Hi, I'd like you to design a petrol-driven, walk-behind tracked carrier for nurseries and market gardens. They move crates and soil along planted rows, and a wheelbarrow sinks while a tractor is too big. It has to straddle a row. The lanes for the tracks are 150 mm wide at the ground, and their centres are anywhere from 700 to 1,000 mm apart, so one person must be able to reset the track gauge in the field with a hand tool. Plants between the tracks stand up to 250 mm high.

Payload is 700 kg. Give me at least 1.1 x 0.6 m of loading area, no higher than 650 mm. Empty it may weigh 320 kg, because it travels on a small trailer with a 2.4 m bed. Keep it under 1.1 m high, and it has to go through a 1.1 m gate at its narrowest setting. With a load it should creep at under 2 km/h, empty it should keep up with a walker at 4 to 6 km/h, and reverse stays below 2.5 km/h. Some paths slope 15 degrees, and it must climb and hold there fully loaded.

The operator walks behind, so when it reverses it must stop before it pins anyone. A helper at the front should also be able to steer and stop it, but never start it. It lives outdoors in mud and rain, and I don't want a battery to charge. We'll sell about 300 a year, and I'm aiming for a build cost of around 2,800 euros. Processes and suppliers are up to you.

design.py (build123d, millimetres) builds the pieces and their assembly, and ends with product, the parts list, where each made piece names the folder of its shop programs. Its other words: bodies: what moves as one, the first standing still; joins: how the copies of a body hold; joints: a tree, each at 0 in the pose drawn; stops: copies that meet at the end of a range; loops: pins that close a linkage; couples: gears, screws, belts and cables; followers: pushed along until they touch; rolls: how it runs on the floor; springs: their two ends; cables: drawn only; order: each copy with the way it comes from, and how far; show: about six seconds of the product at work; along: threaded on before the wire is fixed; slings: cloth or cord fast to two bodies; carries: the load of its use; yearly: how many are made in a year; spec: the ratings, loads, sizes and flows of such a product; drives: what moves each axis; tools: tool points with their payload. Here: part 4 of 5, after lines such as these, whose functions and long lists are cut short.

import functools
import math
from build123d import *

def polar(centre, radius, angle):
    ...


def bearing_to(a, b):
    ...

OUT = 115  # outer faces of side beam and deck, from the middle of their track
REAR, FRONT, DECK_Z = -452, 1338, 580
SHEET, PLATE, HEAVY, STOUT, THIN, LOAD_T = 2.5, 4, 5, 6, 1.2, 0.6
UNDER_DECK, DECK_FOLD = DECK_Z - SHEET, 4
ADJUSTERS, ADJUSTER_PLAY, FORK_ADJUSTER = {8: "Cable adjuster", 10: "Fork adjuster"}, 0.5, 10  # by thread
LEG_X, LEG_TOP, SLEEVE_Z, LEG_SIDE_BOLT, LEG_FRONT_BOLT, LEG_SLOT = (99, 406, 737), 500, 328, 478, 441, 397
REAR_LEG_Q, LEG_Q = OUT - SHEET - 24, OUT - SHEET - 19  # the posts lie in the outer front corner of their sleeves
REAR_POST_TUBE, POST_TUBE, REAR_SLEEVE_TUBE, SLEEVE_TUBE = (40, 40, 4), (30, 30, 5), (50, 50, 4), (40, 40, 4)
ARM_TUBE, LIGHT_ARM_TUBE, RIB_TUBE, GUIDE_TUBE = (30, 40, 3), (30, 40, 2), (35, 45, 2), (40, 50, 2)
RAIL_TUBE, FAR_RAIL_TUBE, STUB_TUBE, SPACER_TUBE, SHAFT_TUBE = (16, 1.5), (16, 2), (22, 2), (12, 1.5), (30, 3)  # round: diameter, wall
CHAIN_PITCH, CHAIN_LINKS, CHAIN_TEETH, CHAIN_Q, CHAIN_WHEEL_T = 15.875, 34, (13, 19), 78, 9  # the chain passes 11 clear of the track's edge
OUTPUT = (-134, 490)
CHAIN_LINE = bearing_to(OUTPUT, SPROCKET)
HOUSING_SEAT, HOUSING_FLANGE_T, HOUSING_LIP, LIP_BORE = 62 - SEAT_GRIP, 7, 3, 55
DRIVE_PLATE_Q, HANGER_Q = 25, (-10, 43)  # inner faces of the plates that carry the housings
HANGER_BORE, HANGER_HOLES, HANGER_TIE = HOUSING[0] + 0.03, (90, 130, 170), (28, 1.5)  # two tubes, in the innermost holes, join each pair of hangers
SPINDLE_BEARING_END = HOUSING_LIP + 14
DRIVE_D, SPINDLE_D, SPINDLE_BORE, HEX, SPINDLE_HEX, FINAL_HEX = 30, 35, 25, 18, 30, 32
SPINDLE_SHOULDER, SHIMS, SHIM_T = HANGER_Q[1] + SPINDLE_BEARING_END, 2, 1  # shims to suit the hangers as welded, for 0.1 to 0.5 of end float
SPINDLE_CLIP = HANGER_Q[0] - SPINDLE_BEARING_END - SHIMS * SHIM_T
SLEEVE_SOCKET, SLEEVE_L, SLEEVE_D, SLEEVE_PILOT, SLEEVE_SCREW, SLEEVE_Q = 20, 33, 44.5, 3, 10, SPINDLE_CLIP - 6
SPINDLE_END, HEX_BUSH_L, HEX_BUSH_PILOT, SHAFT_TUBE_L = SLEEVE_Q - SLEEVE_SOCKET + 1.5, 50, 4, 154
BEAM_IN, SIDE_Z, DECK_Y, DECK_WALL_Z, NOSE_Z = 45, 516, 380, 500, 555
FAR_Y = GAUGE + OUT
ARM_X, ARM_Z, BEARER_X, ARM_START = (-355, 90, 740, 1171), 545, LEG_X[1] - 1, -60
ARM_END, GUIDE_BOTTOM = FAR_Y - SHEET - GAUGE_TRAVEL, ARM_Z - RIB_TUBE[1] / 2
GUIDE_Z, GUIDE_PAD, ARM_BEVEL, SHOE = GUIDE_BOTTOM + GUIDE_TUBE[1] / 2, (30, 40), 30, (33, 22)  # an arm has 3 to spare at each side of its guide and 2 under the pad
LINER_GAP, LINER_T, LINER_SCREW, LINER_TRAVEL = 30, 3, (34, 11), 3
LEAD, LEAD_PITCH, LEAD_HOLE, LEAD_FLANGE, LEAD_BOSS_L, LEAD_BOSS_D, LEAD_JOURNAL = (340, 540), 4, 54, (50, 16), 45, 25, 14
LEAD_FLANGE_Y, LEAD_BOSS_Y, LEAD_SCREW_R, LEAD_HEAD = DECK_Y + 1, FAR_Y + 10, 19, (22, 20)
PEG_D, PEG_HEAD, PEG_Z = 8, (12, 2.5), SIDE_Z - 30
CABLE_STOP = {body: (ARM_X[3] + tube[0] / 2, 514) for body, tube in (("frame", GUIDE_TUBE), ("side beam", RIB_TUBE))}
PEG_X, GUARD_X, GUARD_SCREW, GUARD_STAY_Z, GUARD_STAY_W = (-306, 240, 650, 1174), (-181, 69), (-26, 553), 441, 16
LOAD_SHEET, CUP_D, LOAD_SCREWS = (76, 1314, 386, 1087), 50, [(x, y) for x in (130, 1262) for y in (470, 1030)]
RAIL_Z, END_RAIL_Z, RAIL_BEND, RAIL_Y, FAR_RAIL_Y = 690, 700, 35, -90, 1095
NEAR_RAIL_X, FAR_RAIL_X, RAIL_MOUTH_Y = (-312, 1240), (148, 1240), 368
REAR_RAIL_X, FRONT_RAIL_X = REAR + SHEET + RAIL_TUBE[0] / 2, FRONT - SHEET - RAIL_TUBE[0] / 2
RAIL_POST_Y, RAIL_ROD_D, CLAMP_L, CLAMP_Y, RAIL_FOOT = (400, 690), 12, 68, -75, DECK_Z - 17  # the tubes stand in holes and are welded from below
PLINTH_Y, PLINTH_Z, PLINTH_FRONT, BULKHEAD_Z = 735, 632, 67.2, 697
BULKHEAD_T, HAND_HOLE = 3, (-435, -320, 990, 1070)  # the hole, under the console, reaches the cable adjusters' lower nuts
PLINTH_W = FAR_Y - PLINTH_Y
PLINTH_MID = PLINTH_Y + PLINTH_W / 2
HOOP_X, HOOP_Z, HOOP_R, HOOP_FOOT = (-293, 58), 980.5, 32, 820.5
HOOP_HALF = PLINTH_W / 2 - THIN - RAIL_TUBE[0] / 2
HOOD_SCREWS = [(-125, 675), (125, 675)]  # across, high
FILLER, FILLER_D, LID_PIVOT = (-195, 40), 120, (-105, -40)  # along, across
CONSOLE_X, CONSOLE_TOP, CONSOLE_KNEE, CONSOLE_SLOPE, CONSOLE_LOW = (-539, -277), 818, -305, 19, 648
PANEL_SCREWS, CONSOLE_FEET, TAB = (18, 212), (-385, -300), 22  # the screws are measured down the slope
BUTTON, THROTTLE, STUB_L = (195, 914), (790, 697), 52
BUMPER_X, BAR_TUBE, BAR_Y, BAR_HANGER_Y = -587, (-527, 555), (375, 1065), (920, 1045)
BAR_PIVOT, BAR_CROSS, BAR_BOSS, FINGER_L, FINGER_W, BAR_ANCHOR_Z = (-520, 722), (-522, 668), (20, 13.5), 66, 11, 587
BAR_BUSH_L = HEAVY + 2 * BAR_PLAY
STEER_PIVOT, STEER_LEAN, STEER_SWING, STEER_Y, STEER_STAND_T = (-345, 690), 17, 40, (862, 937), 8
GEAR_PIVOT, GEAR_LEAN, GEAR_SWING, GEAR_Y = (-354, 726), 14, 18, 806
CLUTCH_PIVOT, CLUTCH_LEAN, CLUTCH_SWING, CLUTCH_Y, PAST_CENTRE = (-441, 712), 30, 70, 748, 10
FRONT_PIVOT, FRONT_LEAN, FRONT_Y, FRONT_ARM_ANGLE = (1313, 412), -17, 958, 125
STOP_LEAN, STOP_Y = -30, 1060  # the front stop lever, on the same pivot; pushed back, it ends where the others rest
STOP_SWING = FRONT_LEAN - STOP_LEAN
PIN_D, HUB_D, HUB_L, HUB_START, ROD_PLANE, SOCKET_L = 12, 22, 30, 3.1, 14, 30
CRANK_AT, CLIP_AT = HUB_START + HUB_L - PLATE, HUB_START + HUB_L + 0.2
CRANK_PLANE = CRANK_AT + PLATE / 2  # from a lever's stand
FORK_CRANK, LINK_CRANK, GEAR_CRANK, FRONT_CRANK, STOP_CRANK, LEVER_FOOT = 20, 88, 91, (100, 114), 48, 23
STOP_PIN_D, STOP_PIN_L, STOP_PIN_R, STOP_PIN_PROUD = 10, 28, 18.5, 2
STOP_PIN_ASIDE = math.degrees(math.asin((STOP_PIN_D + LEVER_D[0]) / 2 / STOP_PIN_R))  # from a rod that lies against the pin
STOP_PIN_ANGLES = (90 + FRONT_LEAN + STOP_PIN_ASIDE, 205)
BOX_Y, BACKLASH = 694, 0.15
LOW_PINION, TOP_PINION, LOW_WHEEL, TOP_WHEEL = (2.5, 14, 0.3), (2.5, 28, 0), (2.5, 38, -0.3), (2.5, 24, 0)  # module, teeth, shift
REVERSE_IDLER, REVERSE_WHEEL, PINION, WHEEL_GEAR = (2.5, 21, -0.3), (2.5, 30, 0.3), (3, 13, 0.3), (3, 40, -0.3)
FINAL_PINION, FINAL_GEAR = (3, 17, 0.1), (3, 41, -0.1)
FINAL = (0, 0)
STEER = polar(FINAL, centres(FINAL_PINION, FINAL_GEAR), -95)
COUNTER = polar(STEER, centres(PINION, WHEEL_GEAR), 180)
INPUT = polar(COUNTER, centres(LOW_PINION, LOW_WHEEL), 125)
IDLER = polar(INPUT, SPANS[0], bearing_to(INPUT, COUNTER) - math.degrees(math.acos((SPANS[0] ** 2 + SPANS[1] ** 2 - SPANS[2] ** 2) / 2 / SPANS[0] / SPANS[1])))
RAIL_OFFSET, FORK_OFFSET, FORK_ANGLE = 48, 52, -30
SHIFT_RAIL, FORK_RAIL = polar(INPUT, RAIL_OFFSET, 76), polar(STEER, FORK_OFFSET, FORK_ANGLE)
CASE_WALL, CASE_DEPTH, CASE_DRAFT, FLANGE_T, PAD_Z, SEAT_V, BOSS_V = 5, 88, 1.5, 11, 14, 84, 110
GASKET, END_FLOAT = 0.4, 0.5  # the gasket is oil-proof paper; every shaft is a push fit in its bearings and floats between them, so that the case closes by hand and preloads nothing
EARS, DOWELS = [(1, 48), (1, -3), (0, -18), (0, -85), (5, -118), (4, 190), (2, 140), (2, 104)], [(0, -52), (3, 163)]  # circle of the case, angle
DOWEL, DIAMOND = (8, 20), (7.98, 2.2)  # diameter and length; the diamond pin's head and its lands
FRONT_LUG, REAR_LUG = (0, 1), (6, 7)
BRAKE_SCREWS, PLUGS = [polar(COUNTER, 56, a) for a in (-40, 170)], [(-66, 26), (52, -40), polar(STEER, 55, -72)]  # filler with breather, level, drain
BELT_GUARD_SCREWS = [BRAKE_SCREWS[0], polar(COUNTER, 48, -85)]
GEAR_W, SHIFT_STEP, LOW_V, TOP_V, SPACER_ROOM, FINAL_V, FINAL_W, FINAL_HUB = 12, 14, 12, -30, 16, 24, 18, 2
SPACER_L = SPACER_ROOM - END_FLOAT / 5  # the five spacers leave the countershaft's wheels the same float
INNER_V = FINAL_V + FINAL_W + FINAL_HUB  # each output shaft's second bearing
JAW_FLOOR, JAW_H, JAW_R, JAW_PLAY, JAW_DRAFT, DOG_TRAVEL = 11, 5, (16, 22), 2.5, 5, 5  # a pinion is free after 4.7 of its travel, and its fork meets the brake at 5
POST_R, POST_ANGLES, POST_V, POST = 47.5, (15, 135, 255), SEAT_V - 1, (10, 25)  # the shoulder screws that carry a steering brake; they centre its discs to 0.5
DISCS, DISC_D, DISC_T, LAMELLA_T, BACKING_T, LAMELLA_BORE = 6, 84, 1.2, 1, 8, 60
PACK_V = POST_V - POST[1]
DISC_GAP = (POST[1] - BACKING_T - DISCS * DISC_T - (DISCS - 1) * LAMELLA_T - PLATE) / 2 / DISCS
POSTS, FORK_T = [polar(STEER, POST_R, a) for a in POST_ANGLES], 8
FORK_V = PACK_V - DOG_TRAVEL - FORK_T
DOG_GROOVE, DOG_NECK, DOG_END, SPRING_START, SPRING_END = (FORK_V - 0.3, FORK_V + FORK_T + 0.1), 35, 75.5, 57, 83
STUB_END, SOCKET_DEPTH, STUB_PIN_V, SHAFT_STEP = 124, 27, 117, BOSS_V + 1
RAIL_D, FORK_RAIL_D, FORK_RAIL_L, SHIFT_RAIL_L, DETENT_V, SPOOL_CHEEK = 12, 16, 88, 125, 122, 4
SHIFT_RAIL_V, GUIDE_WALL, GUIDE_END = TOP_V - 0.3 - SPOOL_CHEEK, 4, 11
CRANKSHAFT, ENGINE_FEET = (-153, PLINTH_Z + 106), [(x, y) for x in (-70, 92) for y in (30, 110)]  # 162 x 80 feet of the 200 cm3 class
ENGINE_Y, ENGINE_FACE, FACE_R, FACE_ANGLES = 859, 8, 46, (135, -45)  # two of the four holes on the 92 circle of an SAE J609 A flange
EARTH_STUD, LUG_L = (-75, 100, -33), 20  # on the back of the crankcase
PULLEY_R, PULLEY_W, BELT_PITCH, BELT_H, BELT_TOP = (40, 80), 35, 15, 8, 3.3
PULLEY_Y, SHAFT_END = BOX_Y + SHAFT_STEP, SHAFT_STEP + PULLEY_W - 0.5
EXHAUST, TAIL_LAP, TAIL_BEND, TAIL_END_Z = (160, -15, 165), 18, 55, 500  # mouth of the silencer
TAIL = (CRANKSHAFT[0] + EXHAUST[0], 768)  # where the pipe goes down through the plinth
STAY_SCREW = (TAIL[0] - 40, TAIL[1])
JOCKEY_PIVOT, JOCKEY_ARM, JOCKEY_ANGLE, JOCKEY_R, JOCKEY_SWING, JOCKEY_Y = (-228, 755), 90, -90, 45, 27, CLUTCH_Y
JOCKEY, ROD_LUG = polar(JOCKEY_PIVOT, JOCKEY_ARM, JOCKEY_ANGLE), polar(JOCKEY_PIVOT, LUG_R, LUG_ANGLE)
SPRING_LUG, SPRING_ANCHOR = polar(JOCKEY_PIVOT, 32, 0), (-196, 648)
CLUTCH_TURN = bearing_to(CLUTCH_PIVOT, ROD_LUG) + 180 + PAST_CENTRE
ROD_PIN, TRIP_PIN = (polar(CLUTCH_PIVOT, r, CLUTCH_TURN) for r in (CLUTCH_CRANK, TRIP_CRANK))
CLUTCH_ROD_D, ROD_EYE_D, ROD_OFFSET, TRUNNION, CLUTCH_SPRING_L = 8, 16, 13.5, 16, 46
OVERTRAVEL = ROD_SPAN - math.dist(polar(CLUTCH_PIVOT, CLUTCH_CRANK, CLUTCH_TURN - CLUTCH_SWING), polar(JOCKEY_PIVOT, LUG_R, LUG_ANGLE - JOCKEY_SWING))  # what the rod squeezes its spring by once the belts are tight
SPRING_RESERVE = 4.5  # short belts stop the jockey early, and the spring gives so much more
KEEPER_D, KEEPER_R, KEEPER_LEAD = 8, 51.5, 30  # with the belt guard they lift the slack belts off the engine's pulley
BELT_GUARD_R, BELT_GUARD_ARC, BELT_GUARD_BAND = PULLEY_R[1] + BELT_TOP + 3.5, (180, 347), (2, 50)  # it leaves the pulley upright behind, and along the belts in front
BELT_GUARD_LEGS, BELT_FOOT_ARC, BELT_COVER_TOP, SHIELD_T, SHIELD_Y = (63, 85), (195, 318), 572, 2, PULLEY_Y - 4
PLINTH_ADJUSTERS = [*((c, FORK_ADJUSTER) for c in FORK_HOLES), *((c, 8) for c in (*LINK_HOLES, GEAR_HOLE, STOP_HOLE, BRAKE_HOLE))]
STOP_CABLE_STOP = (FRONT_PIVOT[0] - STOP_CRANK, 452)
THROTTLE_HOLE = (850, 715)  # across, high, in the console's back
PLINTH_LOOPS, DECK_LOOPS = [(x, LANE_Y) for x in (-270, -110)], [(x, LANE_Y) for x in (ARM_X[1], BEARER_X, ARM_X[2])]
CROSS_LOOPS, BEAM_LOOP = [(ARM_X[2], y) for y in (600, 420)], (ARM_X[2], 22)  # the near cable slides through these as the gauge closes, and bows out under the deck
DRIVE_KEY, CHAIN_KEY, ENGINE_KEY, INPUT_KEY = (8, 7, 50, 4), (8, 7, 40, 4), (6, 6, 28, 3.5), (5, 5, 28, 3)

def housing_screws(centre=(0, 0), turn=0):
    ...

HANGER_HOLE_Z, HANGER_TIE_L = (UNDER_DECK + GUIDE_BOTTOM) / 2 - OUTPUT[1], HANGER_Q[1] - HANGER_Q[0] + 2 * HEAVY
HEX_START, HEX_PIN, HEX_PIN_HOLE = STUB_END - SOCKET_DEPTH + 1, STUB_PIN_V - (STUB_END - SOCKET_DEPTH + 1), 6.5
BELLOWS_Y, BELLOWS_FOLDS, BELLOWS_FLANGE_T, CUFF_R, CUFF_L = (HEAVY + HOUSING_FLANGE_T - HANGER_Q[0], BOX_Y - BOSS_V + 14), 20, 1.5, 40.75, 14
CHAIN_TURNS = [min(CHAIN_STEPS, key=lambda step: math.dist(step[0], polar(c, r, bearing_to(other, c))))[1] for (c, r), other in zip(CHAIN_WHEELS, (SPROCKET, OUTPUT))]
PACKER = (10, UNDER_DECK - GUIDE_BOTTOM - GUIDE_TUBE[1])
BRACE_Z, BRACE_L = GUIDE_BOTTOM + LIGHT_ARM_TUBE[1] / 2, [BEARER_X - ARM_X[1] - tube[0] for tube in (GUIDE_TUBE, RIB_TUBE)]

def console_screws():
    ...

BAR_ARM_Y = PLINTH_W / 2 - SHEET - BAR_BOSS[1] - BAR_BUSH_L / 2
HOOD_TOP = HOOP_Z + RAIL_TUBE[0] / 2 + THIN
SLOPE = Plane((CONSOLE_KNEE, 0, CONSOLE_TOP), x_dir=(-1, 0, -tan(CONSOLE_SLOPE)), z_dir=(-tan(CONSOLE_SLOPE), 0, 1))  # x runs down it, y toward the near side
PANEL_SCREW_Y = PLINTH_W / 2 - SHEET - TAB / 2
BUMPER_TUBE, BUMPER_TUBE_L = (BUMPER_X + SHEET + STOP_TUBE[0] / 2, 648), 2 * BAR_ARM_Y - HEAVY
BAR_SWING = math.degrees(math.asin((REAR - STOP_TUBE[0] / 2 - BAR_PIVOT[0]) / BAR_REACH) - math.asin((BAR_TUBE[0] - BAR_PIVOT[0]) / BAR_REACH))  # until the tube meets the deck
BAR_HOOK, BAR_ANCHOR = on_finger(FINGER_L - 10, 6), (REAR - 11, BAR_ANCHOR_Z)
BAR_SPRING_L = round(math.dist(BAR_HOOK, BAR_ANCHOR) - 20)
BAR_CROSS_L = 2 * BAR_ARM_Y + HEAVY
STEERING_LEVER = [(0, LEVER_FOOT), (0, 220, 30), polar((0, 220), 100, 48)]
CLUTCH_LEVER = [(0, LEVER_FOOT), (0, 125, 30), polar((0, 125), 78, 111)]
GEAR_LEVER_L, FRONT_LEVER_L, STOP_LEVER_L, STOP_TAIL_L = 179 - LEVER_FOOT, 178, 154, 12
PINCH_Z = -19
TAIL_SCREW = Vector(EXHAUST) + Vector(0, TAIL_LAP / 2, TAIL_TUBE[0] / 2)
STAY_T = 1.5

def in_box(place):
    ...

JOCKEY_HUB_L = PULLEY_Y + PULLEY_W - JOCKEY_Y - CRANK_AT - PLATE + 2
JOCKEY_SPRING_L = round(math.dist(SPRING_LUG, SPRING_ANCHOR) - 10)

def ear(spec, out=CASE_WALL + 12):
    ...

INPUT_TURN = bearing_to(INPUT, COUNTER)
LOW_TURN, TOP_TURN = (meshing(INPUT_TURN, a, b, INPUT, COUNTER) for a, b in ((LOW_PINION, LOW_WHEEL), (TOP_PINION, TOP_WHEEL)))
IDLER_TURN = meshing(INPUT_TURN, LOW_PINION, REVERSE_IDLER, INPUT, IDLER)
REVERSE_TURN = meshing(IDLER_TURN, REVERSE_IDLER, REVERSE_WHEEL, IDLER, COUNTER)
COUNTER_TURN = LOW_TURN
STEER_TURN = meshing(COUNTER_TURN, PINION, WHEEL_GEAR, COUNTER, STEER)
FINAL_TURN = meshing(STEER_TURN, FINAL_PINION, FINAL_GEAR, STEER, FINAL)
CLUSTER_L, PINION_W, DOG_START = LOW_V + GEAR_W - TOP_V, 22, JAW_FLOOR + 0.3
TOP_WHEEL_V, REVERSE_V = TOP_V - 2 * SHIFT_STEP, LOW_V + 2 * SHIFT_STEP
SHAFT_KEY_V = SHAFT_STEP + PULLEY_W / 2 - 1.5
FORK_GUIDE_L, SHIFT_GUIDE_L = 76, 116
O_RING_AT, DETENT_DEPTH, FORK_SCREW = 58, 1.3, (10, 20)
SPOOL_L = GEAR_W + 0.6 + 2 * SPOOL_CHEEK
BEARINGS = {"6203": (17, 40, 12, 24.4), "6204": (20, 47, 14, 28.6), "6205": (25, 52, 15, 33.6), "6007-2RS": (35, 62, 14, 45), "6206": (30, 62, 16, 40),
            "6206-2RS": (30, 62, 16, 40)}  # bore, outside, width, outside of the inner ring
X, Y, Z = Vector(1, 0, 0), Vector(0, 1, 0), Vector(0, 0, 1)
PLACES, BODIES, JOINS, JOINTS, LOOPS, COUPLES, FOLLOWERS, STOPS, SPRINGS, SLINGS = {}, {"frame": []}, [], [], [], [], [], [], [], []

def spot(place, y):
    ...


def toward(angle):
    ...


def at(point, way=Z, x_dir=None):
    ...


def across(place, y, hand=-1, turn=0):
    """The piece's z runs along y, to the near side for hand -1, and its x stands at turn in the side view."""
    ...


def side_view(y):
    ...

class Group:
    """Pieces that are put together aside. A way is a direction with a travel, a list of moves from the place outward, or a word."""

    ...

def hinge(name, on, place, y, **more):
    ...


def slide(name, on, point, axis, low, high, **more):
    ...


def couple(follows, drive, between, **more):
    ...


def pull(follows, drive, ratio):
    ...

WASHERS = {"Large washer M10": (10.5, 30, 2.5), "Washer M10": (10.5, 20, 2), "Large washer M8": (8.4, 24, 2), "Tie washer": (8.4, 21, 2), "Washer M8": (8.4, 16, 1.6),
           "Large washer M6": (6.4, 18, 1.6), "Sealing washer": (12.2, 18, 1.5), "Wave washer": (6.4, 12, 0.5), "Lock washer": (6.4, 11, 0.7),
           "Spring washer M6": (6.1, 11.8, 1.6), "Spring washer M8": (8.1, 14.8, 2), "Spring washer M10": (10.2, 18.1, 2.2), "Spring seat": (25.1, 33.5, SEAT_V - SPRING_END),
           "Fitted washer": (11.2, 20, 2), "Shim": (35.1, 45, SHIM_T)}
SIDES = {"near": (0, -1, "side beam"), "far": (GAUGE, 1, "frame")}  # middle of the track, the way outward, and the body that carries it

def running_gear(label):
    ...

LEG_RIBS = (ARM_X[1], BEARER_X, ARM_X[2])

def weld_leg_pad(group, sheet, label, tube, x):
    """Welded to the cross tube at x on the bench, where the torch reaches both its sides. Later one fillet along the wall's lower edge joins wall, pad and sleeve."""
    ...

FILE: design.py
def weld_leg_mounts(weldment, sheet, label, ribs, pads, over_pegs):
    """What the deck and the side beam each carry for their track. over_pegs: the tubes that short pegs hang from."""
    y, hand, _ = SIDES[label]
    wall = y + hand * (OUT - SHEET)
    for x, rib in zip(LEG_X, LEG_RIBS):
        piece, q = ("Rear sleeve", REAR_LEG_Q) if x == LEG_X[0] else ("Sleeve", LEG_Q)
        sleeve = weldment.add(piece, Pos(x - 1, y + hand * (q - 1), SLEEVE_Z), -Z, weld=pads[rib])
    weldment.add("Gusset", across((LEG_X[2] + 19, SIDE_Z), wall - hand * 12 + PLATE / 2), -Z, 120, weld=[sleeve, sheet])
    pair = Group(f"{label} hanger pair", weldment.body)
    hangers = [pair.add(f"{label.title()} hanger", across(OUTPUT, y + hand * (q + math.copysign(HEAVY / 2, q)) + HEAVY / 2), way, weld=[sheet, ribs[ARM_X[0]], ribs[ARM_X[1]]]) for q, way in zip(HANGER_Q, (None, Y * hand))]
    for way in (-1, 1):
        pair.add("Hanger tie", across((OUTPUT[0] + way * HANGER_HOLES[0], OUTPUT[1] + HANGER_HOLE_Z), y + hand * (HANGER_Q[0] - HEAVY), hand), Y * hand, 70, weld=hangers)
    weldment.put(pair, -Z, 100)
    weldment.add("Guard stay", at((GUARD_X[0] + THIN, wall - hand * GUARD_STAY_W / 2, GUARD_STAY_Z), X, Y), -Z, 60, weld=sheet)
    for x in PEG_X:
        weldment.add("Short rope peg" if x in over_pegs else "Rope peg", Pos(x, wall - hand * (PEG_D / 2 - 0.02), PEG_Z), -Z, 100, weld=over_pegs.get(x, sheet))


def weld_pivot(weldment, piece, place, pivot, y, sheet, way):
    stand = weldment.add(piece, place, way, 70, weld=sheet)
    return stand, weldment.add("Lever pin", across(pivot, y, 1), Y, 12, weld=stand)


def weld_front_bracket(weldment, y, sheet):
    bracket, pin = weld_pivot(weldment, "Front bracket", across(FRONT_PIVOT, y), FRONT_PIVOT, y, sheet, -Z)
    for a in STOP_PIN_ANGLES:
        weldment.add("Stop pin", across(polar(FRONT_PIVOT, STOP_PIN_R, a), y - HEAVY - STOP_PIN_PROUD, 1), Y, 12, weld=bracket)
    return bracket, pin


def fit_spindle(group, label, turning):
    """The upper shaft of a chain drive in its two housings, and the sleeve that takes the hexagon bar.

    The spindle is pressed into the outer bearing against a tube that reaches through the empty inner housing. The inner bearing follows under a ring that bears on both its races, with the anvil on the spindle's end.
    """
    y, hand, body = SIDES[label]
    inward, turn = Y * -hand, min((FINAL_TURN + 60 * k for k in range(6)), key=lambda a: toward(a - 90 * hand).Z)
    screws = housing_screws(OUTPUT, CHAIN_LINE)
    under_bellows, seats = screws[1::2] * (label == "near"), []
    for q in HANGER_Q:
        way, face = int(math.copysign(1, q * hand)), y + hand * q
        housing = group.add("Housing", across(OUTPUT, face, way, CHAIN_LINE), [Y * way * 7, Z * -100])
        for c in (c for c in screws if q > 0 or c not in under_bellows):
            group.screw("Cap screw M5x12", spot(c, face + way * (HEAVY + HOUSING_FLANGE_T)), Y * way)
        seats.append(("6007-2RS", across(OUTPUT, face + way * HOUSING_LIP, way), turning, body, Y * way, housing, 120))
    outer_ring = group.bearing(*seats[1])[0]
    shaft = Group(f"{label} spindle unit", turning)
    spindle = shaft.add("Spindle", across(OUTPUT, y, hand, turn), press=outer_ring)
    wheel = shaft.add("Upper chain wheel", across(OUTPUT, y + hand * CHAIN_Q, hand, CHAIN_TURNS[0]), Y * hand, weld=spindle)
    group.put(shaft, Y * hand, 200)
    JOINS.append([group.bearing(*seats[0])[0], spindle, "press"])
    for k in range(SHIMS):
        group.add("Shim", across(OUTPUT, y + hand * (HANGER_Q[0] - SPINDLE_BEARING_END - k * SHIM_T), -hand), inward, 60, turning)
    group.add("Circlip 35", across(OUTPUT, y + hand * SPINDLE_CLIP, -hand), inward, 60, turning, snap=spindle)
    coupling, end = Group(f"{label} coupling", turning), y + hand * (SLEEVE_Q - SLEEVE_L + SLEEVE_PILOT)
    last = coupling.add("Drive sleeve", across(OUTPUT, y + hand * SLEEVE_Q, -hand, turn + 180))
    if label == "near":
        last, end = coupling.add("Shaft tube", across(OUTPUT, end, -hand), inward, weld=last), end - hand * SHAFT_TUBE_L
    bush = coupling.add("Hex bush", across(OUTPUT, end, -hand, turn), inward, weld=last)
    group.put(coupling, inward, 40)
    way = toward(turn - 90 * hand)
    group.screw("Set screw M6x10", spot(OUTPUT, y + hand * (SLEEVE_Q - SLEEVE_SCREW)) + way * (SPINDLE_BORE / 2 + 10), way, body=turning)
    if under_bellows:
        SLINGS.append([group.add("Bellows", across(OUTPUT, BELLOWS_Y[0], 1, CHAIN_LINE), Y, 260), "side beam", "frame"])
        for c in under_bellows:
            group.screw("Cap screw M5x16", spot(c, BELLOWS_Y[0] + BELLOWS_FLANGE_T), Y)
    return wheel, bush


def fit_track(group, label, turning, upper_wheel):
    y, hand, _ = SIDES[label]
    gear, lower_wheel = running_gear(label)
    group.put(gear, -Z, 200)
    for x in LEG_X:
        q, half = (REAR_LEG_Q, REAR_POST_TUBE[0] / 2) if x == LEG_X[0] else (LEG_Q, POST_TUBE[0] / 2)
        group.screw("Bolt M10x20", Vector(x, y + hand * (OUT - SHEET), LEG_SIDE_BOLT), Y * hand, "Large washer M10")
        group.screw("Bolt M10x20", Vector(x + half + PLATE, y + hand * q, LEG_FRONT_BOLT), X, "Large washer M10")
    chain = group.add("Chain", side_view(y + hand * CHAIN_Q), "wound")
    ends = [(turning, upper_wheel), (f"{label} track", lower_wheel)][::-hand]
    couple(ends[0][0], ends[1][0], [wheel for _, wheel in ends], belt=chain)
    group.add(f"{label.title()} guard", side_view(y + hand * OUT), Y * hand, 50)
    group.screw("Pan screw M6x12", spot(GUARD_SCREW, y + hand * (OUT + THIN)), Y * hand)
    group.screw("Pan screw M6x8", Vector(GUARD_X[0], y + hand * (OUT - SHEET - GUARD_STAY_W / 2), GUARD_STAY_Z), -X)


LOCK_NUTS = {"Small socket": "Nut M10", "Large socket": "Nut M12"}


def fit_lever_hub(group, name, on, pivot, y, pin, crank, crank_turn, lean=0, socket=None, **more):
    """A hub with its crank, clipped on a pin that stands out from the face at y."""
    lever = Group(f"{name} hub", hinge(name, on, pivot, y + ROD_PLANE, **more))
    hub = lever.add("Lever hub", across(pivot, y + HUB_START, 1))
    arm = lever.add(crank, side_view(y + CRANK_AT + PLATE) if crank == "Jockey arm" else across(pivot, y + CRANK_AT, 1, crank_turn), Y, weld=hub)
    rod = socket and lever.add(socket, at(spot(polar(pivot, HUB_D / 2 - 0.2, 90 + lean), y + ROD_PLANE), toward(90 + lean)), toward(90 + lean), weld=hub)
    if socket in LOCK_NUTS:
        lever.add(LOCK_NUTS[socket], at(spot(polar(pivot, HUB_D / 2 - 0.2 + SOCKET_L, 90 + lean), y + ROD_PLANE), toward(90 + lean)), toward(90 + lean), 15)

    def mount():
        group.put(lever, [Y * 33.6, Z * 150] if pivot in (STEER_PIVOT, GEAR_PIVOT) else Y, 36)
        group.add("E-clip 9", across(pivot, y + CLIP_AT, 1, -90), Z, 25, on, snap=pin)

    return lever, arm, rod, mount


def fit_front_lever(group, name, y, pin):
    group.adjuster(spot(CABLE_STOP[group.body], y + CRANK_PLANE) + X * PLATE, X, 14, PLATE)
    lever, _, rod, mount = fit_lever_hub(group, name, group.body, FRONT_PIVOT, y, pin, "Front crank", FRONT_ARM_ANGLE, FRONT_LEAN, "Front lever")
    way = toward(90 + FRONT_LEAN)
    lever.add("Grip", at(spot(FRONT_PIVOT, y + ROD_PLANE) + way * (HUB_D / 2 - 0.2 + FRONT_LEVER_L), way), way, 60, press=rod)
    mount()


def fit_stop_lever(group, pin):
    """A push toward the carrier, by hand or by whatever it runs into, pulls the clutch lever back over centre. Its wire only pulls, and slides in the clutch crank's swivel, so it can't start the carrier."""
    group.adjuster(spot(STOP_CABLE_STOP, STOP_Y + CRANK_PLANE), -Z, 10, PLATE)
    lever, _, rod, mount = fit_lever_hub(group, "front stop lever", "frame", FRONT_PIVOT, STOP_Y, pin, "Stop crank", 180 - STOP_SWING / 2, STOP_LEAN, "Stop lever")
    centre, way, tail = spot(FRONT_PIVOT, STOP_Y + ROD_PLANE), toward(90 + STOP_LEAN), toward(STOP_PIN_ANGLES[1] + STOP_PIN_ASIDE)
    lever.add("Stop tail", at(centre + tail * (HUB_D / 2 - 0.2), tail), tail, 10, weld=lever.first)
    lever.add("Grip", at(centre + way * (HUB_D / 2 - 0.2 + STOP_LEVER_L), way), way, 60, press=rod)
    mount()

def transaxle():
    box, halves = Group("transaxle"), {-1: Group("near case unit"), 1: Group("far case unit")}
    final, steer, counter, inlet, idler, shift, fork = (in_box(c) for c in (FINAL, STEER, COUNTER, INPUT, IDLER, SHIFT_RAIL, FORK_RAIL))
    label = {-1: "near", 1: "far"}
    for name, place in (("near output", final), ("far output", final), ("steering shaft", steer), ("countershaft", counter), ("input shaft", inlet), ("reverse idler", idler)):
        hinge(name, "frame", place, BOX_Y)

    def on(place, v, hand=1, turn=0):
        return across(place, BOX_Y + hand * v, hand, turn)

    for hand, half in halves.items():
        case, inward = half.add(f"{label[hand].title()} case", on(final, 0, hand)), Y * -hand
        half.add("Output seal", on(final, SEAT_V + 16, hand), inward, 120, press=case)
        half.add("Shaft seal", on(counter if hand < 0 else inlet, SEAT_V + 12.5, hand), inward, 120, press=case)
        output = f"{label[hand]} output"
        half.bearing("6206", on(final, SEAT_V, hand), output, "frame", inward, case, 120)
        half.add("Output spacer", on(final, INNER_V + BEARINGS["6206"][2], hand), inward, 120, output)
        half.bearing("6206", on(final, INNER_V, hand), output, "frame", inward, case, 120)
        for size, place, body in (("6205", steer, "steering shaft"), ("6203", counter, "countershaft"), ("6203", inlet, "input shaft")):
            half.bearing(size, on(place, SEAT_V, hand), body, "frame", inward, case, 120)
        half.add("Backing plate", on(steer, POST_V - BACKING_T, hand, POST_ANGLES[0]), inward, 120)
        for k in reversed(range(DISCS)):
            v = PACK_V + PLATE + k * (DISC_T + 2 * DISC_GAP + LAMELLA_T)
            half.add("Brake disc", on(steer, v + DISC_GAP, hand, STEER_TURN), inward, 120, "steering shaft")
            half.add("Lamella" if k else "Pressure plate", on(steer, v - (LAMELLA_T if k else PLATE), hand, POST_ANGLES[0]), inward, 120)
        for c in POSTS:
            half.add("Shoulder screw", on(in_box(c), POST_V, hand) * Rot(X=180), inward, 120)
        half.add("Fork guide", on(fork, SEAT_V, hand), -inward, press=case)
        half.adjuster(spot(fork, BOX_Y + hand * (SEAT_V + FORK_GUIDE_L)), -inward, 20, m=FORK_ADJUSTER)
        if hand < 0:
            half.add("Shift guide", on(shift, SEAT_V, hand, 180), -inward, press=case)
            half.adjuster(spot(shift, BOX_Y - SEAT_V - SHIFT_GUIDE_L), -inward, 20)
            for piece, e in zip(("Dowel", "Diamond pin"), DOWELS):
                half.add(piece, across(in_box(ear(e)), BOX_Y - DOWEL[1] / 2, 1, bearing_to(*map(ear, DOWELS))), Y, 20, press=case)
        else:
            pin, wheel = half.add("Idler pin", on(idler, 0), inward, 120, press=case), Group("reverse idler unit", "reverse idler")
            gear = wheel.add("Reverse idler", on(idler, REVERSE_V, 1, IDLER_TURN))
            wheel.add("Idler bush", on(idler, REVERSE_V), Y, 20, press=gear)
            half.put(wheel, inward, 70)
            half.add("E-clip 12", on(idler, REVERSE_V - 1.5, 1, 200), [toward(20) * 25, Y * -60], snap=pin)

    def dog(hand):
        side = label[hand]
        slide(f"{side} dog", "steering shaft", spot(steer, BOX_Y), Y * hand, 0, DOG_TRAVEL)
        unit = Group(f"{side} steering clutch", slide(f"{side} fork", "frame", spot(fork, BOX_Y), Y * hand, 0, DOG_TRAVEL))
        unit.add("Fork rail", on(fork, FORK_V + FORK_T, hand))
        unit.add("O-ring", on(fork, FORK_V + FORK_T + O_RING_AT, hand), Y * hand)
        prongs = unit.add("Steering fork", on(steer, FORK_V, hand, FORK_ANGLE), Y * -hand, 10)
        unit.screw("Cap screw M10x25", spot(fork, BOX_Y + hand * FORK_V), Y * -hand)
        pinion = unit.add("Dog pinion", on(steer, 0, hand, STEER_TURN), -toward(FORK_ANGLE), 45, f"{side} dog")
        couple(f"{side} dog", f"{side} fork", [pinion, prongs], ratio=1)
        return unit, pinion

    def dog_spring(hand):
        for piece in ("Spring seat", "Dog spring")[::-hand]:
            name = box.add(piece, on(steer, SPRING_END if piece == "Spring seat" else SPRING_START, hand), Y, 190, "steering shaft")
            if piece == "Dog spring":
                SPRINGS.append({"copy": name, "from": [f"{label[hand]} dog", spot(steer, BOX_Y + hand * SPRING_START)], "to": ["steering shaft", spot(steer, BOX_Y + hand * SPRING_END)]})

    def spacers(*starts):
        for v in starts:
            box.add("Gear spacer", on(counter, v + (SPACER_ROOM - SPACER_L) / 2), Y, 190, "countershaft")

    box.put(halves[-1])
    dog_spring(-1)
    unit, near_pinion = dog(-1)
    box.put(unit, Y, 190)
    box.add("Output shaft", on(final, 0, -1, FINAL_TURN), Y, 190, "near output")
    near_wheel = box.add("Final wheel", on(final, FINAL_V, -1, FINAL_TURN), Y, 190, "near output")
    box.add("Gear shaft", on(counter, 0, -1, COUNTER_TURN), Y, 260, "countershaft")
    spacers(-SEAT_V)
    box.add("Top wheel", on(counter, TOP_WHEEL_V, 1, TOP_TURN), Y, 190, "countershaft")
    spacers(TOP_WHEEL_V + GEAR_W)
    box.add("Gear shaft", on(inlet, 0, 1, INPUT_TURN), Y, 190, "input shaft")
    selector = Group("selector", slide("shift rail", "frame", spot(shift, BOX_Y), Y, -2 * SHIFT_STEP, 2 * SHIFT_STEP))
    shift_rail = selector.add("Shift rail", across(shift, BOX_Y + SHIFT_RAIL_V))
    spool = selector.add("Shift spool", on(shift, SHIFT_RAIL_V), Y, 10)
    selector.screw("Cap screw M6x30", spot(shift, BOX_Y + SHIFT_RAIL_V + SPOOL_L), Y)
    pair = Group("cluster unit", slide("cluster", "input shaft", spot(inlet, BOX_Y), Y, -2 * SHIFT_STEP, 2 * SHIFT_STEP))
    cluster = pair.add("Cluster", on(inlet, TOP_V, 1, INPUT_TURN))
    low_pinion = pair.add("Low pinion", on(inlet, LOW_V, 1, INPUT_TURN), Y, 15, press=cluster)
    selector.put(pair, toward(bearing_to(shift, inlet)), 30)
    couple("cluster", "shift rail", [cluster, spool], ratio=1)
    box.put(selector, Y, 220)
    pinion = box.add("Counter pinion", on(counter, LOW_V - PINION_W, 1, COUNTER_TURN), Y, 190, "countershaft")
    middle, sleeve = Group("steering shaft unit", "steering shaft"), Group("centre sleeve", "far output")
    shaft = middle.add("Steering shaft", on(steer, 0))
    centre = middle.add("Centre wheel", on(steer, 0, 1, STEER_TURN), Y, 120, press=shaft)
    sleeve.add("Centre sleeve", on(final, 0))
    box.put([middle, sleeve], Y, 200)
    low = box.add("Low wheel", on(counter, LOW_V, 1, LOW_TURN), Y, 190, "countershaft")
    spacers(LOW_V + GEAR_W)
    reverse = box.add("Reverse wheel", on(counter, REVERSE_V, 1, REVERSE_TURN), Y, 190, "countershaft")
    spacers(SEAT_V - 2 * SPACER_ROOM, SEAT_V - SPACER_ROOM)
    box.add("Output shaft", on(final, 0, 1, FINAL_TURN), Y, 190, "far output")
    far_wheel = box.add("Final wheel", on(final, FINAL_V, 1, FINAL_TURN), Y, 190, "far output")
    unit, far_pinion = dog(1)
    box.put(unit, Y, 190)
    dog_spring(1)
    box.add("Gasket", across(final, BOX_Y + GASKET / 2), Y, 190)
    box.put(halves[1], Y, 190)
    for k, e in enumerate(EARS):
        if k not in FRONT_LUG + REAR_LUG:
            box.screw("Cap screw M8x25", spot(in_box(ear(e)), BOX_Y - PAD_Z), -Y, travel=110)
    for c, piece in zip(PLUGS, ("Breather", "Bolt M12x16", "Bolt M12x16")):
        box.screw(piece, spot(in_box(c), BOX_Y - BOSS_V), -Y, "Sealing washer", travel=20)
    ball = spot(shift, BOX_Y - DETENT_V) - X * (RAIL_D / 2 - DETENT_DEPTH + 2.25)
    parts = box.unit([("Plunger", at(ball + X * 0.55, -X), "frame"), ("Plunger ball", Pos(ball), slide("detent", "frame", ball, -X, 0, 1.5))], -X, 25)
    FOLLOWERS.append({"joint": "detent", "between": [parts[1], shift_rail], "toward": -1})
    for hand, place, turn, body in ((-1, counter, COUNTER_TURN, "countershaft"), (1, inlet, INPUT_TURN, "input shaft")):
        box.key("Key 5x28", INPUT_KEY, 15, place, BOX_Y + hand * SHAFT_KEY_V, turn, body)
        if hand < 0:
            box.unit([("Brake plate", on(place, BOSS_V, hand), "frame"), ("Brake drum", on(place, SHAFT_STEP, hand, turn), body)], -Y, 55)
            for c in BRAKE_SCREWS:
                box.screw("Cap screw M6x12", spot(in_box(c), BOX_Y - BOSS_V - 3), -Y)
        else:
            box.add("Input pulley", on(place, SHAFT_STEP, hand, turn), Y, 55, body)
        box.screw("Bolt M6x16", spot(place, BOX_Y + hand * (SHAFT_STEP + PULLEY_W)), Y * hand, "Large washer M6", body, lock="Spring washer M6")

    step = FINAL_GEAR[1] / FINAL_PINION[1]
    couple("steering shaft", "near output", [near_pinion, near_wheel], ratio=-step)
    couple("far output", "steering shaft", [far_wheel, far_pinion], ratio=-1 / step)
    couple("countershaft", "steering shaft", [pinion, centre], ratio=-WHEEL_GEAR[1] / PINION[1])
    couple("input shaft", "countershaft", [low_pinion, low], ratio=-LOW_WHEEL[1] / LOW_PINION[1])
    couple("reverse idler", "countershaft", [gear, reverse], ratio=-REVERSE_WHEEL[1] / REVERSE_IDLER[1])
    return box, shift_rail


def weld_deck():
    deck = Group("deck weldment")
    sheet, guides, pads = deck.add("Deck", Location()), {}, {}
    for x in sorted((*ARM_X, BEARER_X)):
        packer = deck.add("Packer", at((x, DECK_Y + SHEET + LINER_GAP + 10, UNDER_DECK - PACKER[1] / 2), Y, X), -Z, 90, weld=sheet)
        tube, short = Group(f"cross tube {len(guides) + 1}"), x in ARM_X[::3]
        guides[x] = tube.add("End guide" if short else "Guide", at((x, FAR_Y - SHEET, GUIDE_Z), -Y, X), weld=[sheet, packer])
        if x in ARM_X:
            tube.add("Guide pad", Pos(x, DECK_Y + SHEET + LINER_GAP * short, GUIDE_BOTTOM + GUIDE_TUBE[1] - GUIDE_TUBE[2] - PLATE), -Y, 45, weld=guides[x])
        if x in LEG_RIBS:
            pads[x] = weld_leg_pad(tube, sheet, "far", guides[x], x)
        deck.put(tube, -Z, 90)
    brace = deck.add("Lead brace", at((ARM_X[1] + GUIDE_TUBE[0] / 2, FAR_Y - SHEET - LIGHT_ARM_TUBE[0] / 2, BRACE_Z), X, Y), [Y * -70, Z * -90], weld=[sheet, guides[ARM_X[1]], guides[BEARER_X], pads[ARM_X[1]], pads[BEARER_X]])
    weld_leg_mounts(deck, sheet, "far", guides, pads, {PEG_X[1]: brace, PEG_X[3]: guides[ARM_X[3]]})
    for places, way, x_dir in ((DECK_LOOPS, X, Y), (CROSS_LOOPS, -Y, X)):
        for x, y in places:
            deck.add("Cable loop", at((x, y, GUIDE_BOTTOM), way, x_dir), -Z, weld=guides[x])
    for piece, x in zip(("Rear lug", "Front lug"), ARM_X):
        deck.add(piece, across(OUTPUT, BOX_Y - PAD_Z), -Z, 120, weld=[sheet, guides[x]])
    deck.add("Belt shield", side_view(SHIELD_Y), -Z, 120, weld=guides[ARM_X[0]])
    boss = deck.add("Lead boss", across(LEAD, LEAD_BOSS_Y - LEAD_BOSS_L, 1), Y, weld=[sheet, brace])
    pins = {}
    for y in (FRONT_Y, STOP_Y):
        bracket, pins[y] = weld_front_bracket(deck, y, sheet)
    deck.add("Cable stop", at(spot(CABLE_STOP["frame"], FRONT_Y + CRANK_PLANE), X, Y), -Z, 80, weld=guides[ARM_X[3]])
    deck.add("Cable stop", at(spot(STOP_CABLE_STOP, STOP_Y + CRANK_PLANE), Z, -X), Y, 10, weld=bracket)
    back = deck.add("Deck back", at((REAR, DECK_Y, DECK_Z), X, Y), -X, weld=sheet)
    nose = deck.add("Deck nose", at((FRONT - SHEET, DECK_Y, DECK_Z), X, Y), X, weld=sheet)
    base = Group("plinth unit")
    plinth = base.add("Plinth", Pos(0, PLINTH_MID, 0), weld=sheet)
    for c in [STAY_SCREW, *((x, PLINTH_MID + y) for x, y in console_screws())]:
        base.add("Clinch nut", at((*c, PLINTH_Z - PLATE), -Z), -Z, 60, press=plinth)
    for c in PLINTH_LOOPS:
        base.add("Cable loop", at((*c, PLINTH_Z - PLATE), X, Y), -Z, 60, weld=plinth)
    deck.put(base, Z)
    wall = deck.add("Plinth back", at((REAR, PLINTH_MID, 0), X, Y), -X, weld=plinth)
    deck.add("Spring peg", at((REAR + PLATE, PLINTH_MID + BAR_ARM_Y, BAR_ANCHOR_Z), -X), -X, 10, weld=wall)
    deck.add("Bulkhead", at((PLINTH_FRONT, PLINTH_MID, 0), X, Y), Z, 130, weld=[plinth, sheet])
    for piece, pivot, y in (("Clutch stand", CLUTCH_PIVOT, CLUTCH_Y), ("Gear stand", GEAR_PIVOT, GEAR_Y), *(("Steering stand", STEER_PIVOT, y) for y in STEER_Y)):
        pins[y] = weld_pivot(deck, piece, across(pivot, y), pivot, y, plinth, Z)[1]
    stand, pins["jockey"] = weld_pivot(deck, "Jockey stand", side_view(JOCKEY_Y), JOCKEY_PIVOT, JOCKEY_Y, plinth, Z)
    deck.add("Spring peg", across(SPRING_ANCHOR, JOCKEY_Y - PLATE, 1), Y, 10, weld=stand)
    deck.add("Far rail", side_view(FAR_RAIL_Y), Z, weld=sheet)
    post = deck.add("End post", Pos(FRONT_RAIL_X, RAIL_POST_Y[0], RAIL_FOOT), Z, weld=nose)
    deck.add("Front rail", at((FRONT_RAIL_X, 0, 0), X, Y), Z, weld=[nose, post])
    posts = [deck.add("End post", Pos(REAR_RAIL_X, y, RAIL_FOOT), Z, weld=back) for y in RAIL_POST_Y]
    deck.add("Rear rail", at((REAR_RAIL_X, RAIL_MOUTH_Y, END_RAIL_Z), Y), Z, weld=posts)
    deck.add("Clinch nut", across(GUARD_SCREW, FAR_Y - SHEET), [Y * -3, Z * -60], press=sheet)
    for c in LOAD_SCREWS:
        deck.add("Clinch nut", at((*c, UNDER_DECK), -Z), -Z, 80, press=sheet)
    for c, m in PLINTH_ADJUSTERS:
        deck.adjuster(Vector(*c, PLINTH_Z), Z, 10, PLATE, m)
    for hand, y in ((1, LEAD_BOSS_Y - LEAD_BOSS_L), (-1, LEAD_BOSS_Y)):
        deck.add("Lead bush", across(LEAD, y, hand), Y * -hand, 20, press=boss)
    return deck, sheet, pins


def weld_side_beam():
    beam = Group("side beam weldment", "side beam")
    sheet, ribs, pads = beam.add("Side beam", Location()), {}, {}
    for x in (*ARM_X, BEARER_X):
        tube = Group(f"beam rib {len(ribs) + 1}", beam.body)
        ribs[x] = tube.add("Rib", at((x, SHEET - OUT, ARM_Z), Y, X), weld=sheet)
        if x in LEG_RIBS:
            pads[x] = weld_leg_pad(tube, sheet, "near", ribs[x], x)
        beam.put(tube, -Z, 70)
    shoes = []
    for x in ARM_X:
        piece, section = ("End arm", LIGHT_ARM_TUBE) if x in ARM_X[::3] else ("Arm", ARM_TUBE)
        arm = beam.add(piece, at((x, ARM_START, ARM_Z), Y, Z), Y, 120, weld=sheet)
        shoes.append(beam.add("Arm shoe", Pos(x, ARM_END - SHOE[1], ARM_Z + section[1] / 2 - section[2] - PLATE), Y, 25, weld=arm))
    beam.add("Nut brace", at((ARM_X[1] + RIB_TUBE[0] / 2, BEAM_IN - SHEET - LIGHT_ARM_TUBE[0] / 2, BRACE_Z), X, Y), -Z, 70, weld=[sheet, ribs[ARM_X[1]], ribs[BEARER_X]])
    beam.add("Cable loop", at((*BEAM_LOOP, GUIDE_BOTTOM), -Y, X), -Z, weld=ribs[BEAM_LOOP[0]])
    tube = beam.add("Nut tube", across(LEAD, BEAM_IN, 1), Y, weld=sheet)
    beam.add("Nut flange", across(LEAD, LEAD_FLANGE_Y, 1), Y, weld=tube)
    weld_leg_mounts(beam, sheet, "near", ribs, pads, {PEG_X[3]: ribs[ARM_X[3]]})
    _, pin = weld_front_bracket(beam, NEAR_LEVER_Y, sheet)
    beam.add("Cable stop", at(spot(CABLE_STOP["side beam"], NEAR_LEVER_Y + CRANK_PLANE), X, Y), -Z, 80, weld=ribs[ARM_X[3]])
    back, nose = (beam.add("Beam end", at((x, -OUT, DECK_Z), X, Y), way, weld=sheet) for x, way in ((REAR, -X), (FRONT - SHEET, X)))
    post = beam.add("Rail post", Pos(sum(NEAR_RAIL_X) / 2, RAIL_Y, RAIL_FOOT), Z, weld=sheet)
    beam.add("Near rail", side_view(RAIL_Y), Z, weld=[sheet, post])
    elbow = beam.add("Rail elbow", at((FRONT_RAIL_X, 0, 0), X, Y), Z, weld=nose)
    beam.add("Rail rod", at((FRONT_RAIL_X, RAIL_Y + 40, END_RAIL_Z - 0.3), Y), Y, 60, weld=elbow)
    post = beam.add("End post", Pos(REAR_RAIL_X, RAIL_Y, RAIL_FOOT), Z, weld=back)
    clamp = beam.add("Rail clamp", across((REAR_RAIL_X, END_RAIL_Z), CLAMP_Y - CLAMP_L / 2, 1, 180), Z, weld=post)
    beam.add("Clamp boss", at((REAR_RAIL_X - RAIL_TUBE[0] / 2, CLAMP_Y, END_RAIL_Z), -X), -X, weld=clamp)
    beam.add("Clinch nut", across(GUARD_SCREW, SHEET - OUT, 1), [Y * 3, Z * -60], press=sheet)
    return beam, pin, shoes


def fit_hex_bar(group, piece, hand, body):
    """The pin is tight in the output shaft and loose in the bar, so that the bar can rock."""
    bar = group.add(piece, across(OUTPUT, BOX_Y + hand * HEX_START, hand, FINAL_TURN), Y * hand, 340, body)
    way = toward(FINAL_TURN + 90) * math.copysign(1, -toward(FINAL_TURN + 90).Z)
    group.add("Spring pin 5x30", at(spot(OUTPUT, BOX_Y + hand * STUB_PIN_V) - way * 15, way), way, 35, body, press=f"Output shaft-{1 + (hand > 0)}")
    return bar


def fit_levers(main, pins, shift_rail):
    lever, crank, _, mount = fit_lever_hub(main, "clutch lever", "frame", CLUTCH_PIVOT, CLUTCH_Y, pins[CLUTCH_Y], "Clutch crank", CLUTCH_TURN, CLUTCH_LEAN, "Small socket", range=[-CLUTCH_SWING, 0])
    lever.add("Trip pin", across(TRIP_PIN, CLUTCH_Y + CRANK_AT + PLATE), -Y, 10, weld=crank)
    mount()
    *_, mount = fit_lever_hub(main, "gear lever", "frame", GEAR_PIVOT, GEAR_Y, pins[GEAR_Y], "Gear crank", 180, GEAR_LEAN, "Small socket", range=[-GEAR_SWING, GEAR_SWING],
                              holds_by=["Plunger ball-1", shift_rail])
    mount()
    pull("shift rail", "gear lever", 2 * SHIFT_STEP / GEAR_SWING)
    for label, y in zip(SIDES, STEER_Y):
        name = f"{label} steering lever"
        *_, mount = fit_lever_hub(main, name, "frame", STEER_PIVOT, y, pins[y], "Steering crank", -STEER_SWING / 2, STEER_LEAN, "Large socket", range=[0, STEER_SWING], holds_by="hand")
        mount()
        pull(f"{label} fork", name, DOG_TRAVEL / STEER_SWING)  # the lever draws 13.7 of cable: 5.8 until the discs bite, and 7.9 for stretch and wear; 100 N on it brakes the track with 2.3 kN
        pull(f"{label} front lever", name, -LINK_CRANK / FRONT_CRANK[0])
    pull("front stop lever", "clutch lever", -STOP_SWING / CLUTCH_SWING)


JOCKEY_FACE = JOCKEY_Y + CRANK_AT + PLATE


def fit_jockey(main, pin):
    lever, arm, _, mount = fit_lever_hub(main, "jockey", "frame", JOCKEY_PIVOT, JOCKEY_Y, pin, "Jockey arm", 0)
    boss = lever.add("Lever hub", across(ROD_LUG, JOCKEY_Y + HUB_START, 1), -Y, weld=arm)
    lever.add("Spring peg", across(SPRING_LUG, JOCKEY_FACE), -Y, 10, weld=arm)
    mount()
    place = across(JOCKEY, JOCKEY_FACE, 1)
    main.unit([("Jockey hub", place, "jockey"), ("Jockey pulley", place, hinge("jockey pulley", "jockey", JOCKEY, JOCKEY_FACE))], [X * 40, Z * 200])
    main.screw("Bolt M10x80", spot(JOCKEY, JOCKEY_FACE + JOCKEY_HUB_L), Y, body="jockey")
    main.screw("Lock nut M10", spot(JOCKEY, JOCKEY_FACE - PLATE), -Y, body="jockey", travel=[Y * -16, X * -60])
    ends = spot(SPRING_LUG, JOCKEY_FACE - 15), spot(SPRING_ANCHOR, JOCKEY_Y + 11)
    way = (ends[1] - ends[0]).normalized()
    spring = main.add("Jockey spring", at((ends[0] + ends[1] - way * JOCKEY_SPRING_L) / 2, way), X)
    SPRINGS.append({"copy": spring, "from": ["jockey", ends[0]], "to": ["frame", ends[1]]})
    return boss


def fit_clutch_rod(main, jockey_boss):
    """The lever stays in because this rod's spring pulls it past centre against the end of its slot."""
    turn, washer = bearing_to(ROD_PIN, ROD_LUG), WASHERS["Large washer M8"][2]
    way, eye, lug = toward(turn), spot(ROD_PIN, JOCKEY_FACE + ROD_OFFSET), spot(ROD_LUG, JOCKEY_FACE + ROD_OFFSET)
    link = Group("clutch rod unit", hinge("clutch rod", "clutch lever", ROD_PIN, eye.Y))
    slider = slide("trunnion", link.body, lug, -way, -SPRING_RESERVE, OVERTRAVEL)
    LOOPS.append({"between": [slider, "jockey"], "at": lug, "axis": Y})
    trunnion = main.add("Trunnion", across(ROD_LUG, JOCKEY_FACE + 0.1, -1, turn), Y, 40, slider)
    main.add("E-clip 9", across(ROD_LUG, JOCKEY_FACE - HUB_L - 0.2, -1, -90), Z, 25, slider, snap=trunnion)
    boss = link.add("Clutch rod eye", across(ROD_PIN, JOCKEY_FACE + 0.2, 1))
    link.add("Clutch rod", at(eye + way * (ROD_EYE_D / 2 - 0.02), way), way, weld=boss)
    link.add("Lock nut M8", at(lug - way * (TRUNNION / 2 + OVERTRAVEL), -way), way, 110)
    main.put(link, [way * -85, toward(turn + 90) * 200])
    main.add("Shoulder screw", across(ROD_PIN, JOCKEY_FACE, 1), Y, 40, "clutch lever")
    main.screw("Lock nut M8", spot(ROD_PIN, JOCKEY_FACE - PLATE), -Y, body="clutch lever", travel=12)
    ends = [lug + way * (TRUNNION / 2 + washer + k * CLUTCH_SPRING_L) for k in (0, 1)]
    main.add("Large washer M8", at(ends[0], -way), way, 70, slider)
    SPRINGS.append({"copy": main.add("Clutch spring", at(ends[0], way), way, 70, link.body), "from": [slider, ends[0]], "to": [link.body, ends[1]]})
    main.add("Large washer M8", at(ends[1], way), way, 25, link.body)
    main.screw("Lock nut M8", ends[1] + way * washer, way, body=link.body, travel=25)
    couple("jockey", "clutch lever", [jockey_boss, trunnion], ratio=JOCKEY_SWING / CLUTCH_SWING)


def fit_stop_bar(main, console):
    """The first 10 mm of the tube's 67 lift the clutch lever to dead centre, and its springs then throw it out. If it should stick, the finger drives it on until the brake is on and the belts are slack."""
    bar = Group("stop bar weldment", hinge("stop bar", "frame", BAR_PIVOT, PLINTH_MID, range=[0, BAR_SWING], after={"clutch lever": -CLUTCH_SWING}))
    faces = {hand: PLINTH_MID + hand * (PLINTH_W / 2 - SHEET - BAR_BOSS[1]) for hand in (-1, 1)}
    cross = bar.add("Bar cross tube", across(BAR_CROSS, PLINTH_MID - BAR_CROSS_L / 2, 1))
    hangers = [bar.add("Bar hanger", side_view(y + HEAVY / 2), Y, FAR_Y - y, weld=cross) for y in BAR_HANGER_Y]
    arms = [bar.add("Bar arm", side_view(PLINTH_MID + hand * BAR_ARM_Y + HEAVY / 2), Y * hand, 10, weld=cross) for hand in faces]
    back = bar.add("Bumper tube", across(BUMPER_TUBE, PLINTH_MID - BUMPER_TUBE_L / 2, 1), -X, 60, weld=arms)
    bar.add("Bumper", Pos(0, PLINTH_MID, 0), -X, 140, weld=[*arms, back])
    tube = bar.add("Stop bar", across(BAR_TUBE, BAR_Y[0], 1), -Z, 20, weld=hangers)
    main.put(bar, [Z * -89, X * -150])
    for hand, y in faces.items():
        main.add("Bar bush", across(BAR_PIVOT, y, -hand), Y * -hand, 10)
        main.screw("Bolt M8x20", spot(BAR_PIVOT, y - hand * BAR_BUSH_L), Y * -hand, "Washer M8", lock="Spring washer M8")
    ends = [spot(place, PLINTH_MID + BAR_ARM_Y) for place in (BAR_HOOK, BAR_ANCHOR)]
    way = (ends[1] - ends[0]).normalized()
    spring = main.add("Bar spring", at((ends[0] + ends[1] - way * BAR_SPRING_L) / 2, way), -Y)
    SPRINGS.append({"copy": spring, "from": ["stop bar", ends[0]], "to": ["frame", ends[1]]})
    STOPS.extend([{"joint": "stop bar", "at": 0, "between": [arms[0], console]}, {"joint": "stop bar", "at": BAR_SWING, "between": [tube, "Deck back-1"]}])

def fit_console(main):
    console, top = Group("console weldment"), Pos(0, PLINTH_MID, 0) * Location(SLOPE)
    sides = console.add("Console", Pos(0, PLINTH_MID, 0))
    screws = [(s, hand * PANEL_SCREW_Y) for s in PANEL_SCREWS for hand in (-1, 1)]
    for x, y in console_screws():
        console.add("Console foot", at((x, PLINTH_MID + y, PLINTH_Z), Z, X * math.copysign(1, -y)), -Z, weld=sides)
    for c in screws:
        console.add("Panel tab", top * Pos(*c, -STOUT), Z, weld=sides)
    for hand in (-1, 1):
        console.add("Bar boss", across(BAR_PIVOT, PLINTH_MID + hand * (PLINTH_W / 2 - SHEET), -hand), Y * -hand, weld=sides)
    stub = console.add("Throttle stub", at((CONSOLE_X[0], *THROTTLE), -X), -X, weld=sides)
    console.add("Grommet", at((CONSOLE_X[0], *THROTTLE_HOLE), -X), -X, 10, press=sides)
    main.put(console, Z, 200)
    for x, y in console_screws():
        main.add("Bolt M6x16", Pos(x, PLINTH_MID + y, PLINTH_Z + HEAVY), Z, 20)
    fit_stop_bar(main, sides)

    panel = Group("panel unit")
    sheet = panel.add("Panel", Pos(0, PLINTH_MID, 0))
    for hand in (-1, 1):
        panel.add("Hood peg", Pos(HOOP_X[0], PLINTH_MID + hand * HOOP_HALF, HOOP_FOOT), Z, weld=sheet)
    panel.add("Stop button", top * Pos(BUTTON[0], PLINTH_MID - BUTTON[1], SHEET), SLOPE.z_dir, 50)
    panel.add("Button nut", top * Pos(BUTTON[0], PLINTH_MID - BUTTON[1], -6), -SLOPE.z_dir, 45)
    main.put(panel, Z, 60)
    for c in screws:
        main.add("Cap screw M6x10", top * Pos(*c, SHEET), SLOPE.z_dir, 12)
    levers = [("clutch lever", "Clutch lever", CLUTCH_PIVOT, CLUTCH_Y, CLUTCH_LEAN, CLUTCH_LEVER, -CLUTCH_SWING, 0), ("gear lever", "Gear lever", GEAR_PIVOT, GEAR_Y, GEAR_LEAN, None, -GEAR_SWING, GEAR_SWING),
              *((f"{label} steering lever", "Steering lever", STEER_PIVOT, y, STEER_LEAN, STEERING_LEVER, 0, STEER_SWING) for label, y in zip(SIDES, STEER_Y))]
    for name, piece, pivot, y, lean, path, *ends in levers:
        way, centre, stout = toward(90 + lean), spot(pivot, y + ROD_PLANE), piece == "Steering lever"
        place = across(pivot, centre.Y, -1, lean) if path else at(centre + way * LEVER_FOOT, way)
        rod = main.add(piece, place, way, 120, name)
        tip = [(place * Pos(*p[:2])).position for p in path[1:]] if path else [centre, centre + way * (LEVER_FOOT + GEAR_LEVER_L)]
        main.add("Long grip" if stout else "Grip", at(tip[1], tip[1] - tip[0]), (tip[1] - tip[0]).normalized(), 90, name, press=rod)
        STOPS.extend({"joint": name, "at": end, "between": [rod, sheet]} for end in ends)
    point = Vector(CONSOLE_X[0] - STUB_L + 10, *THROTTLE)
    pair = main.unit([("Throttle body", Pos(point), "frame"), ("Throttle lever", Pos(point), "throttle")], -X, 60)
    main.screw("Cap screw M5x16", point + Vector(0, -7, PINCH_Z), -Y)
    JOINS.append([pair[0], stub, "clamp"])
    JOINTS.append({"name": "throttle", "type": "hinge", "on": "frame", "moves": "throttle", "at": point, "axis": Z, "range": [-60, 0], "holds_by": pair})


def fit_engine(main):
    shaft = hinge("crankshaft", "frame", CRANKSHAFT, ENGINE_Y)
    engine = Group("engine unit")
    engine.unit([("Engine", Pos(spot(CRANKSHAFT, ENGINE_Y)), "frame"), ("Crankshaft", across(CRANKSHAFT, ENGINE_Y), shaft)], None)
    engine.key("Key 6x28", ENGINE_KEY, 20, CRANKSHAFT, PULLEY_Y + PULLEY_W / 2, 0, shaft)
    engine.add("Engine pulley", across(CRANKSHAFT, PULLEY_Y + PULLEY_W), -Y, 50, shaft)
    engine.screw("Bolt M8x20", spot(CRANKSHAFT, PULLEY_Y), -Y, "Large washer M8", shaft, lock="Spring washer M8")
    engine.add("Tail pipe", at(spot(CRANKSHAFT, ENGINE_Y + TAIL_LAP) + Vector(EXHAUST), -X, -Y), -Y, 30)
    engine.screw("Cap screw M5x8", spot(CRANKSHAFT, ENGINE_Y) + TAIL_SCREW, Z)
    stud = spot(CRANKSHAFT, ENGINE_Y) + Vector(EARTH_STUD)
    engine.add("Lock washer", at(stud, -X), -X, 10)
    engine.add("Earth lug", at(stud - X * WASHERS["Lock washer"][2], -X, Z), -X, 10)
    engine.screw("Bolt M6x12", stud - X * (WASHERS["Lock washer"][2] + 0.8), -X)
    main.add("Pipe stay", Pos(*TAIL, PLINTH_Z), Z, 10)
    main.put(engine, Z, 200)
    for x, y in ENGINE_FEET:
        main.screw("Bolt M8x20", Vector(CRANKSHAFT[0] + x, ENGINE_Y + y, PLINTH_Z - PLATE), -Z, "Large washer M8", lock="Spring washer M8")
    main.screw("Bolt M6x12", Vector(*STAY_SCREW, PLINTH_Z + STAY_T), Z)


def fit_belts(main):
    belts = [main.add("Belt", side_view(PULLEY_Y + (PULLEY_W + hand * BELT_PITCH) / 2), "wound") for hand in (-1, 1)]
    couple("crankshaft", "input shaft", ["Engine pulley-1", "Input pulley-1"], belt=belts[0])
    couple("jockey pulley", "crankshaft", ["Jockey pulley-1", "Engine pulley-1"], belt=belts[1], crossed=True)
    face = ENGINE_Y + ENGINE_FACE
    for k, a in enumerate(FACE_ANGLES):
        keeper = Group(f"belt keeper {k + 1}")
        foot = keeper.add("Keeper foot", across(CRANKSHAFT, face, -1, a))
        keeper.add("Keeper", across(polar(CRANKSHAFT, KEEPER_R, a + KEEPER_LEAD), face - 0.5), -Y, 10, weld=foot)
        main.put(keeper, [toward(a + KEEPER_LEAD / 2) * 20, Y * -10, Z * 250])
        main.screw("Bolt M8x16", spot(polar(CRANKSHAFT, FACE_R, a), face - PLATE), -Y, travel=[Y * -16.3, toward(a) * 30])
    guard, axis = Group("belt guard weldment"), in_box(INPUT)
    foot = guard.add("Belt guard foot", across(axis, BOX_Y + BOSS_V + PLATE))
    wall = guard.add("Belt guard", across(axis, BOX_Y + BOSS_V + BELT_GUARD_BAND[1]), Y, 10, weld=foot)
    guard.add("Belt cover", across(axis, BOX_Y + BOSS_V + BELT_GUARD_BAND[1] + THIN), Y, 10, weld=wall)
    main.put(guard, Y, 55)
    for c in BELT_GUARD_SCREWS:
        main.screw("Cap screw M6x12", spot(in_box(c), BOX_Y + BOSS_V + PLATE), Y)


def fit_hood(main):
    hood = Group("hood")
    wrap = hood.add("Hood wrap", Pos(0, PLINTH_MID, 0))
    for hand, piece in ((-1, "Near hood side"), (1, "Far hood side")):
        tube = hood.add("Hood hoop", side_view(PLINTH_MID + hand * HOOP_HALF), Y * hand, weld=wrap)
        hood.add(piece, side_view(PLINTH_MID + hand * (PLINTH_W / 2 - THIN / 2) + THIN / 2), Y * hand, weld=tube)
    for y, z in HOOD_SCREWS:
        hood.add("Clinch nut", at((PLINTH_FRONT - THIN, PLINTH_MID + y, z), -X), -X, 10, press=wrap)
    pivot = Vector(LID_PIVOT[0], PLINTH_MID + LID_PIVOT[1], HOOD_TOP)
    lid = hood.add("Filler lid", Pos(0, PLINTH_MID, HOOD_TOP), Z, body="filler lid")
    hood.screw("Pan screw M6x16", pivot + Z * THIN, Z, "Large washer M6")
    hood.screw("Lock nut M6", pivot - Z * THIN, -Z, "Wave washer", travel=20)
    JOINTS.append({"name": "filler lid", "type": "hinge", "on": "frame", "moves": "filler lid", "at": pivot, "axis": Z, "holds_by": [lid, wrap]})
    main.put(hood, Z, 380)
    for y, z in HOOD_SCREWS:
        main.screw("Pan screw M6x12", Vector(PLINTH_FRONT + BULKHEAD_T, PLINTH_MID + y, z), X)


NEAR_LEVER_Y = SHEET + DECK_FOLD + HEAVY - OUT
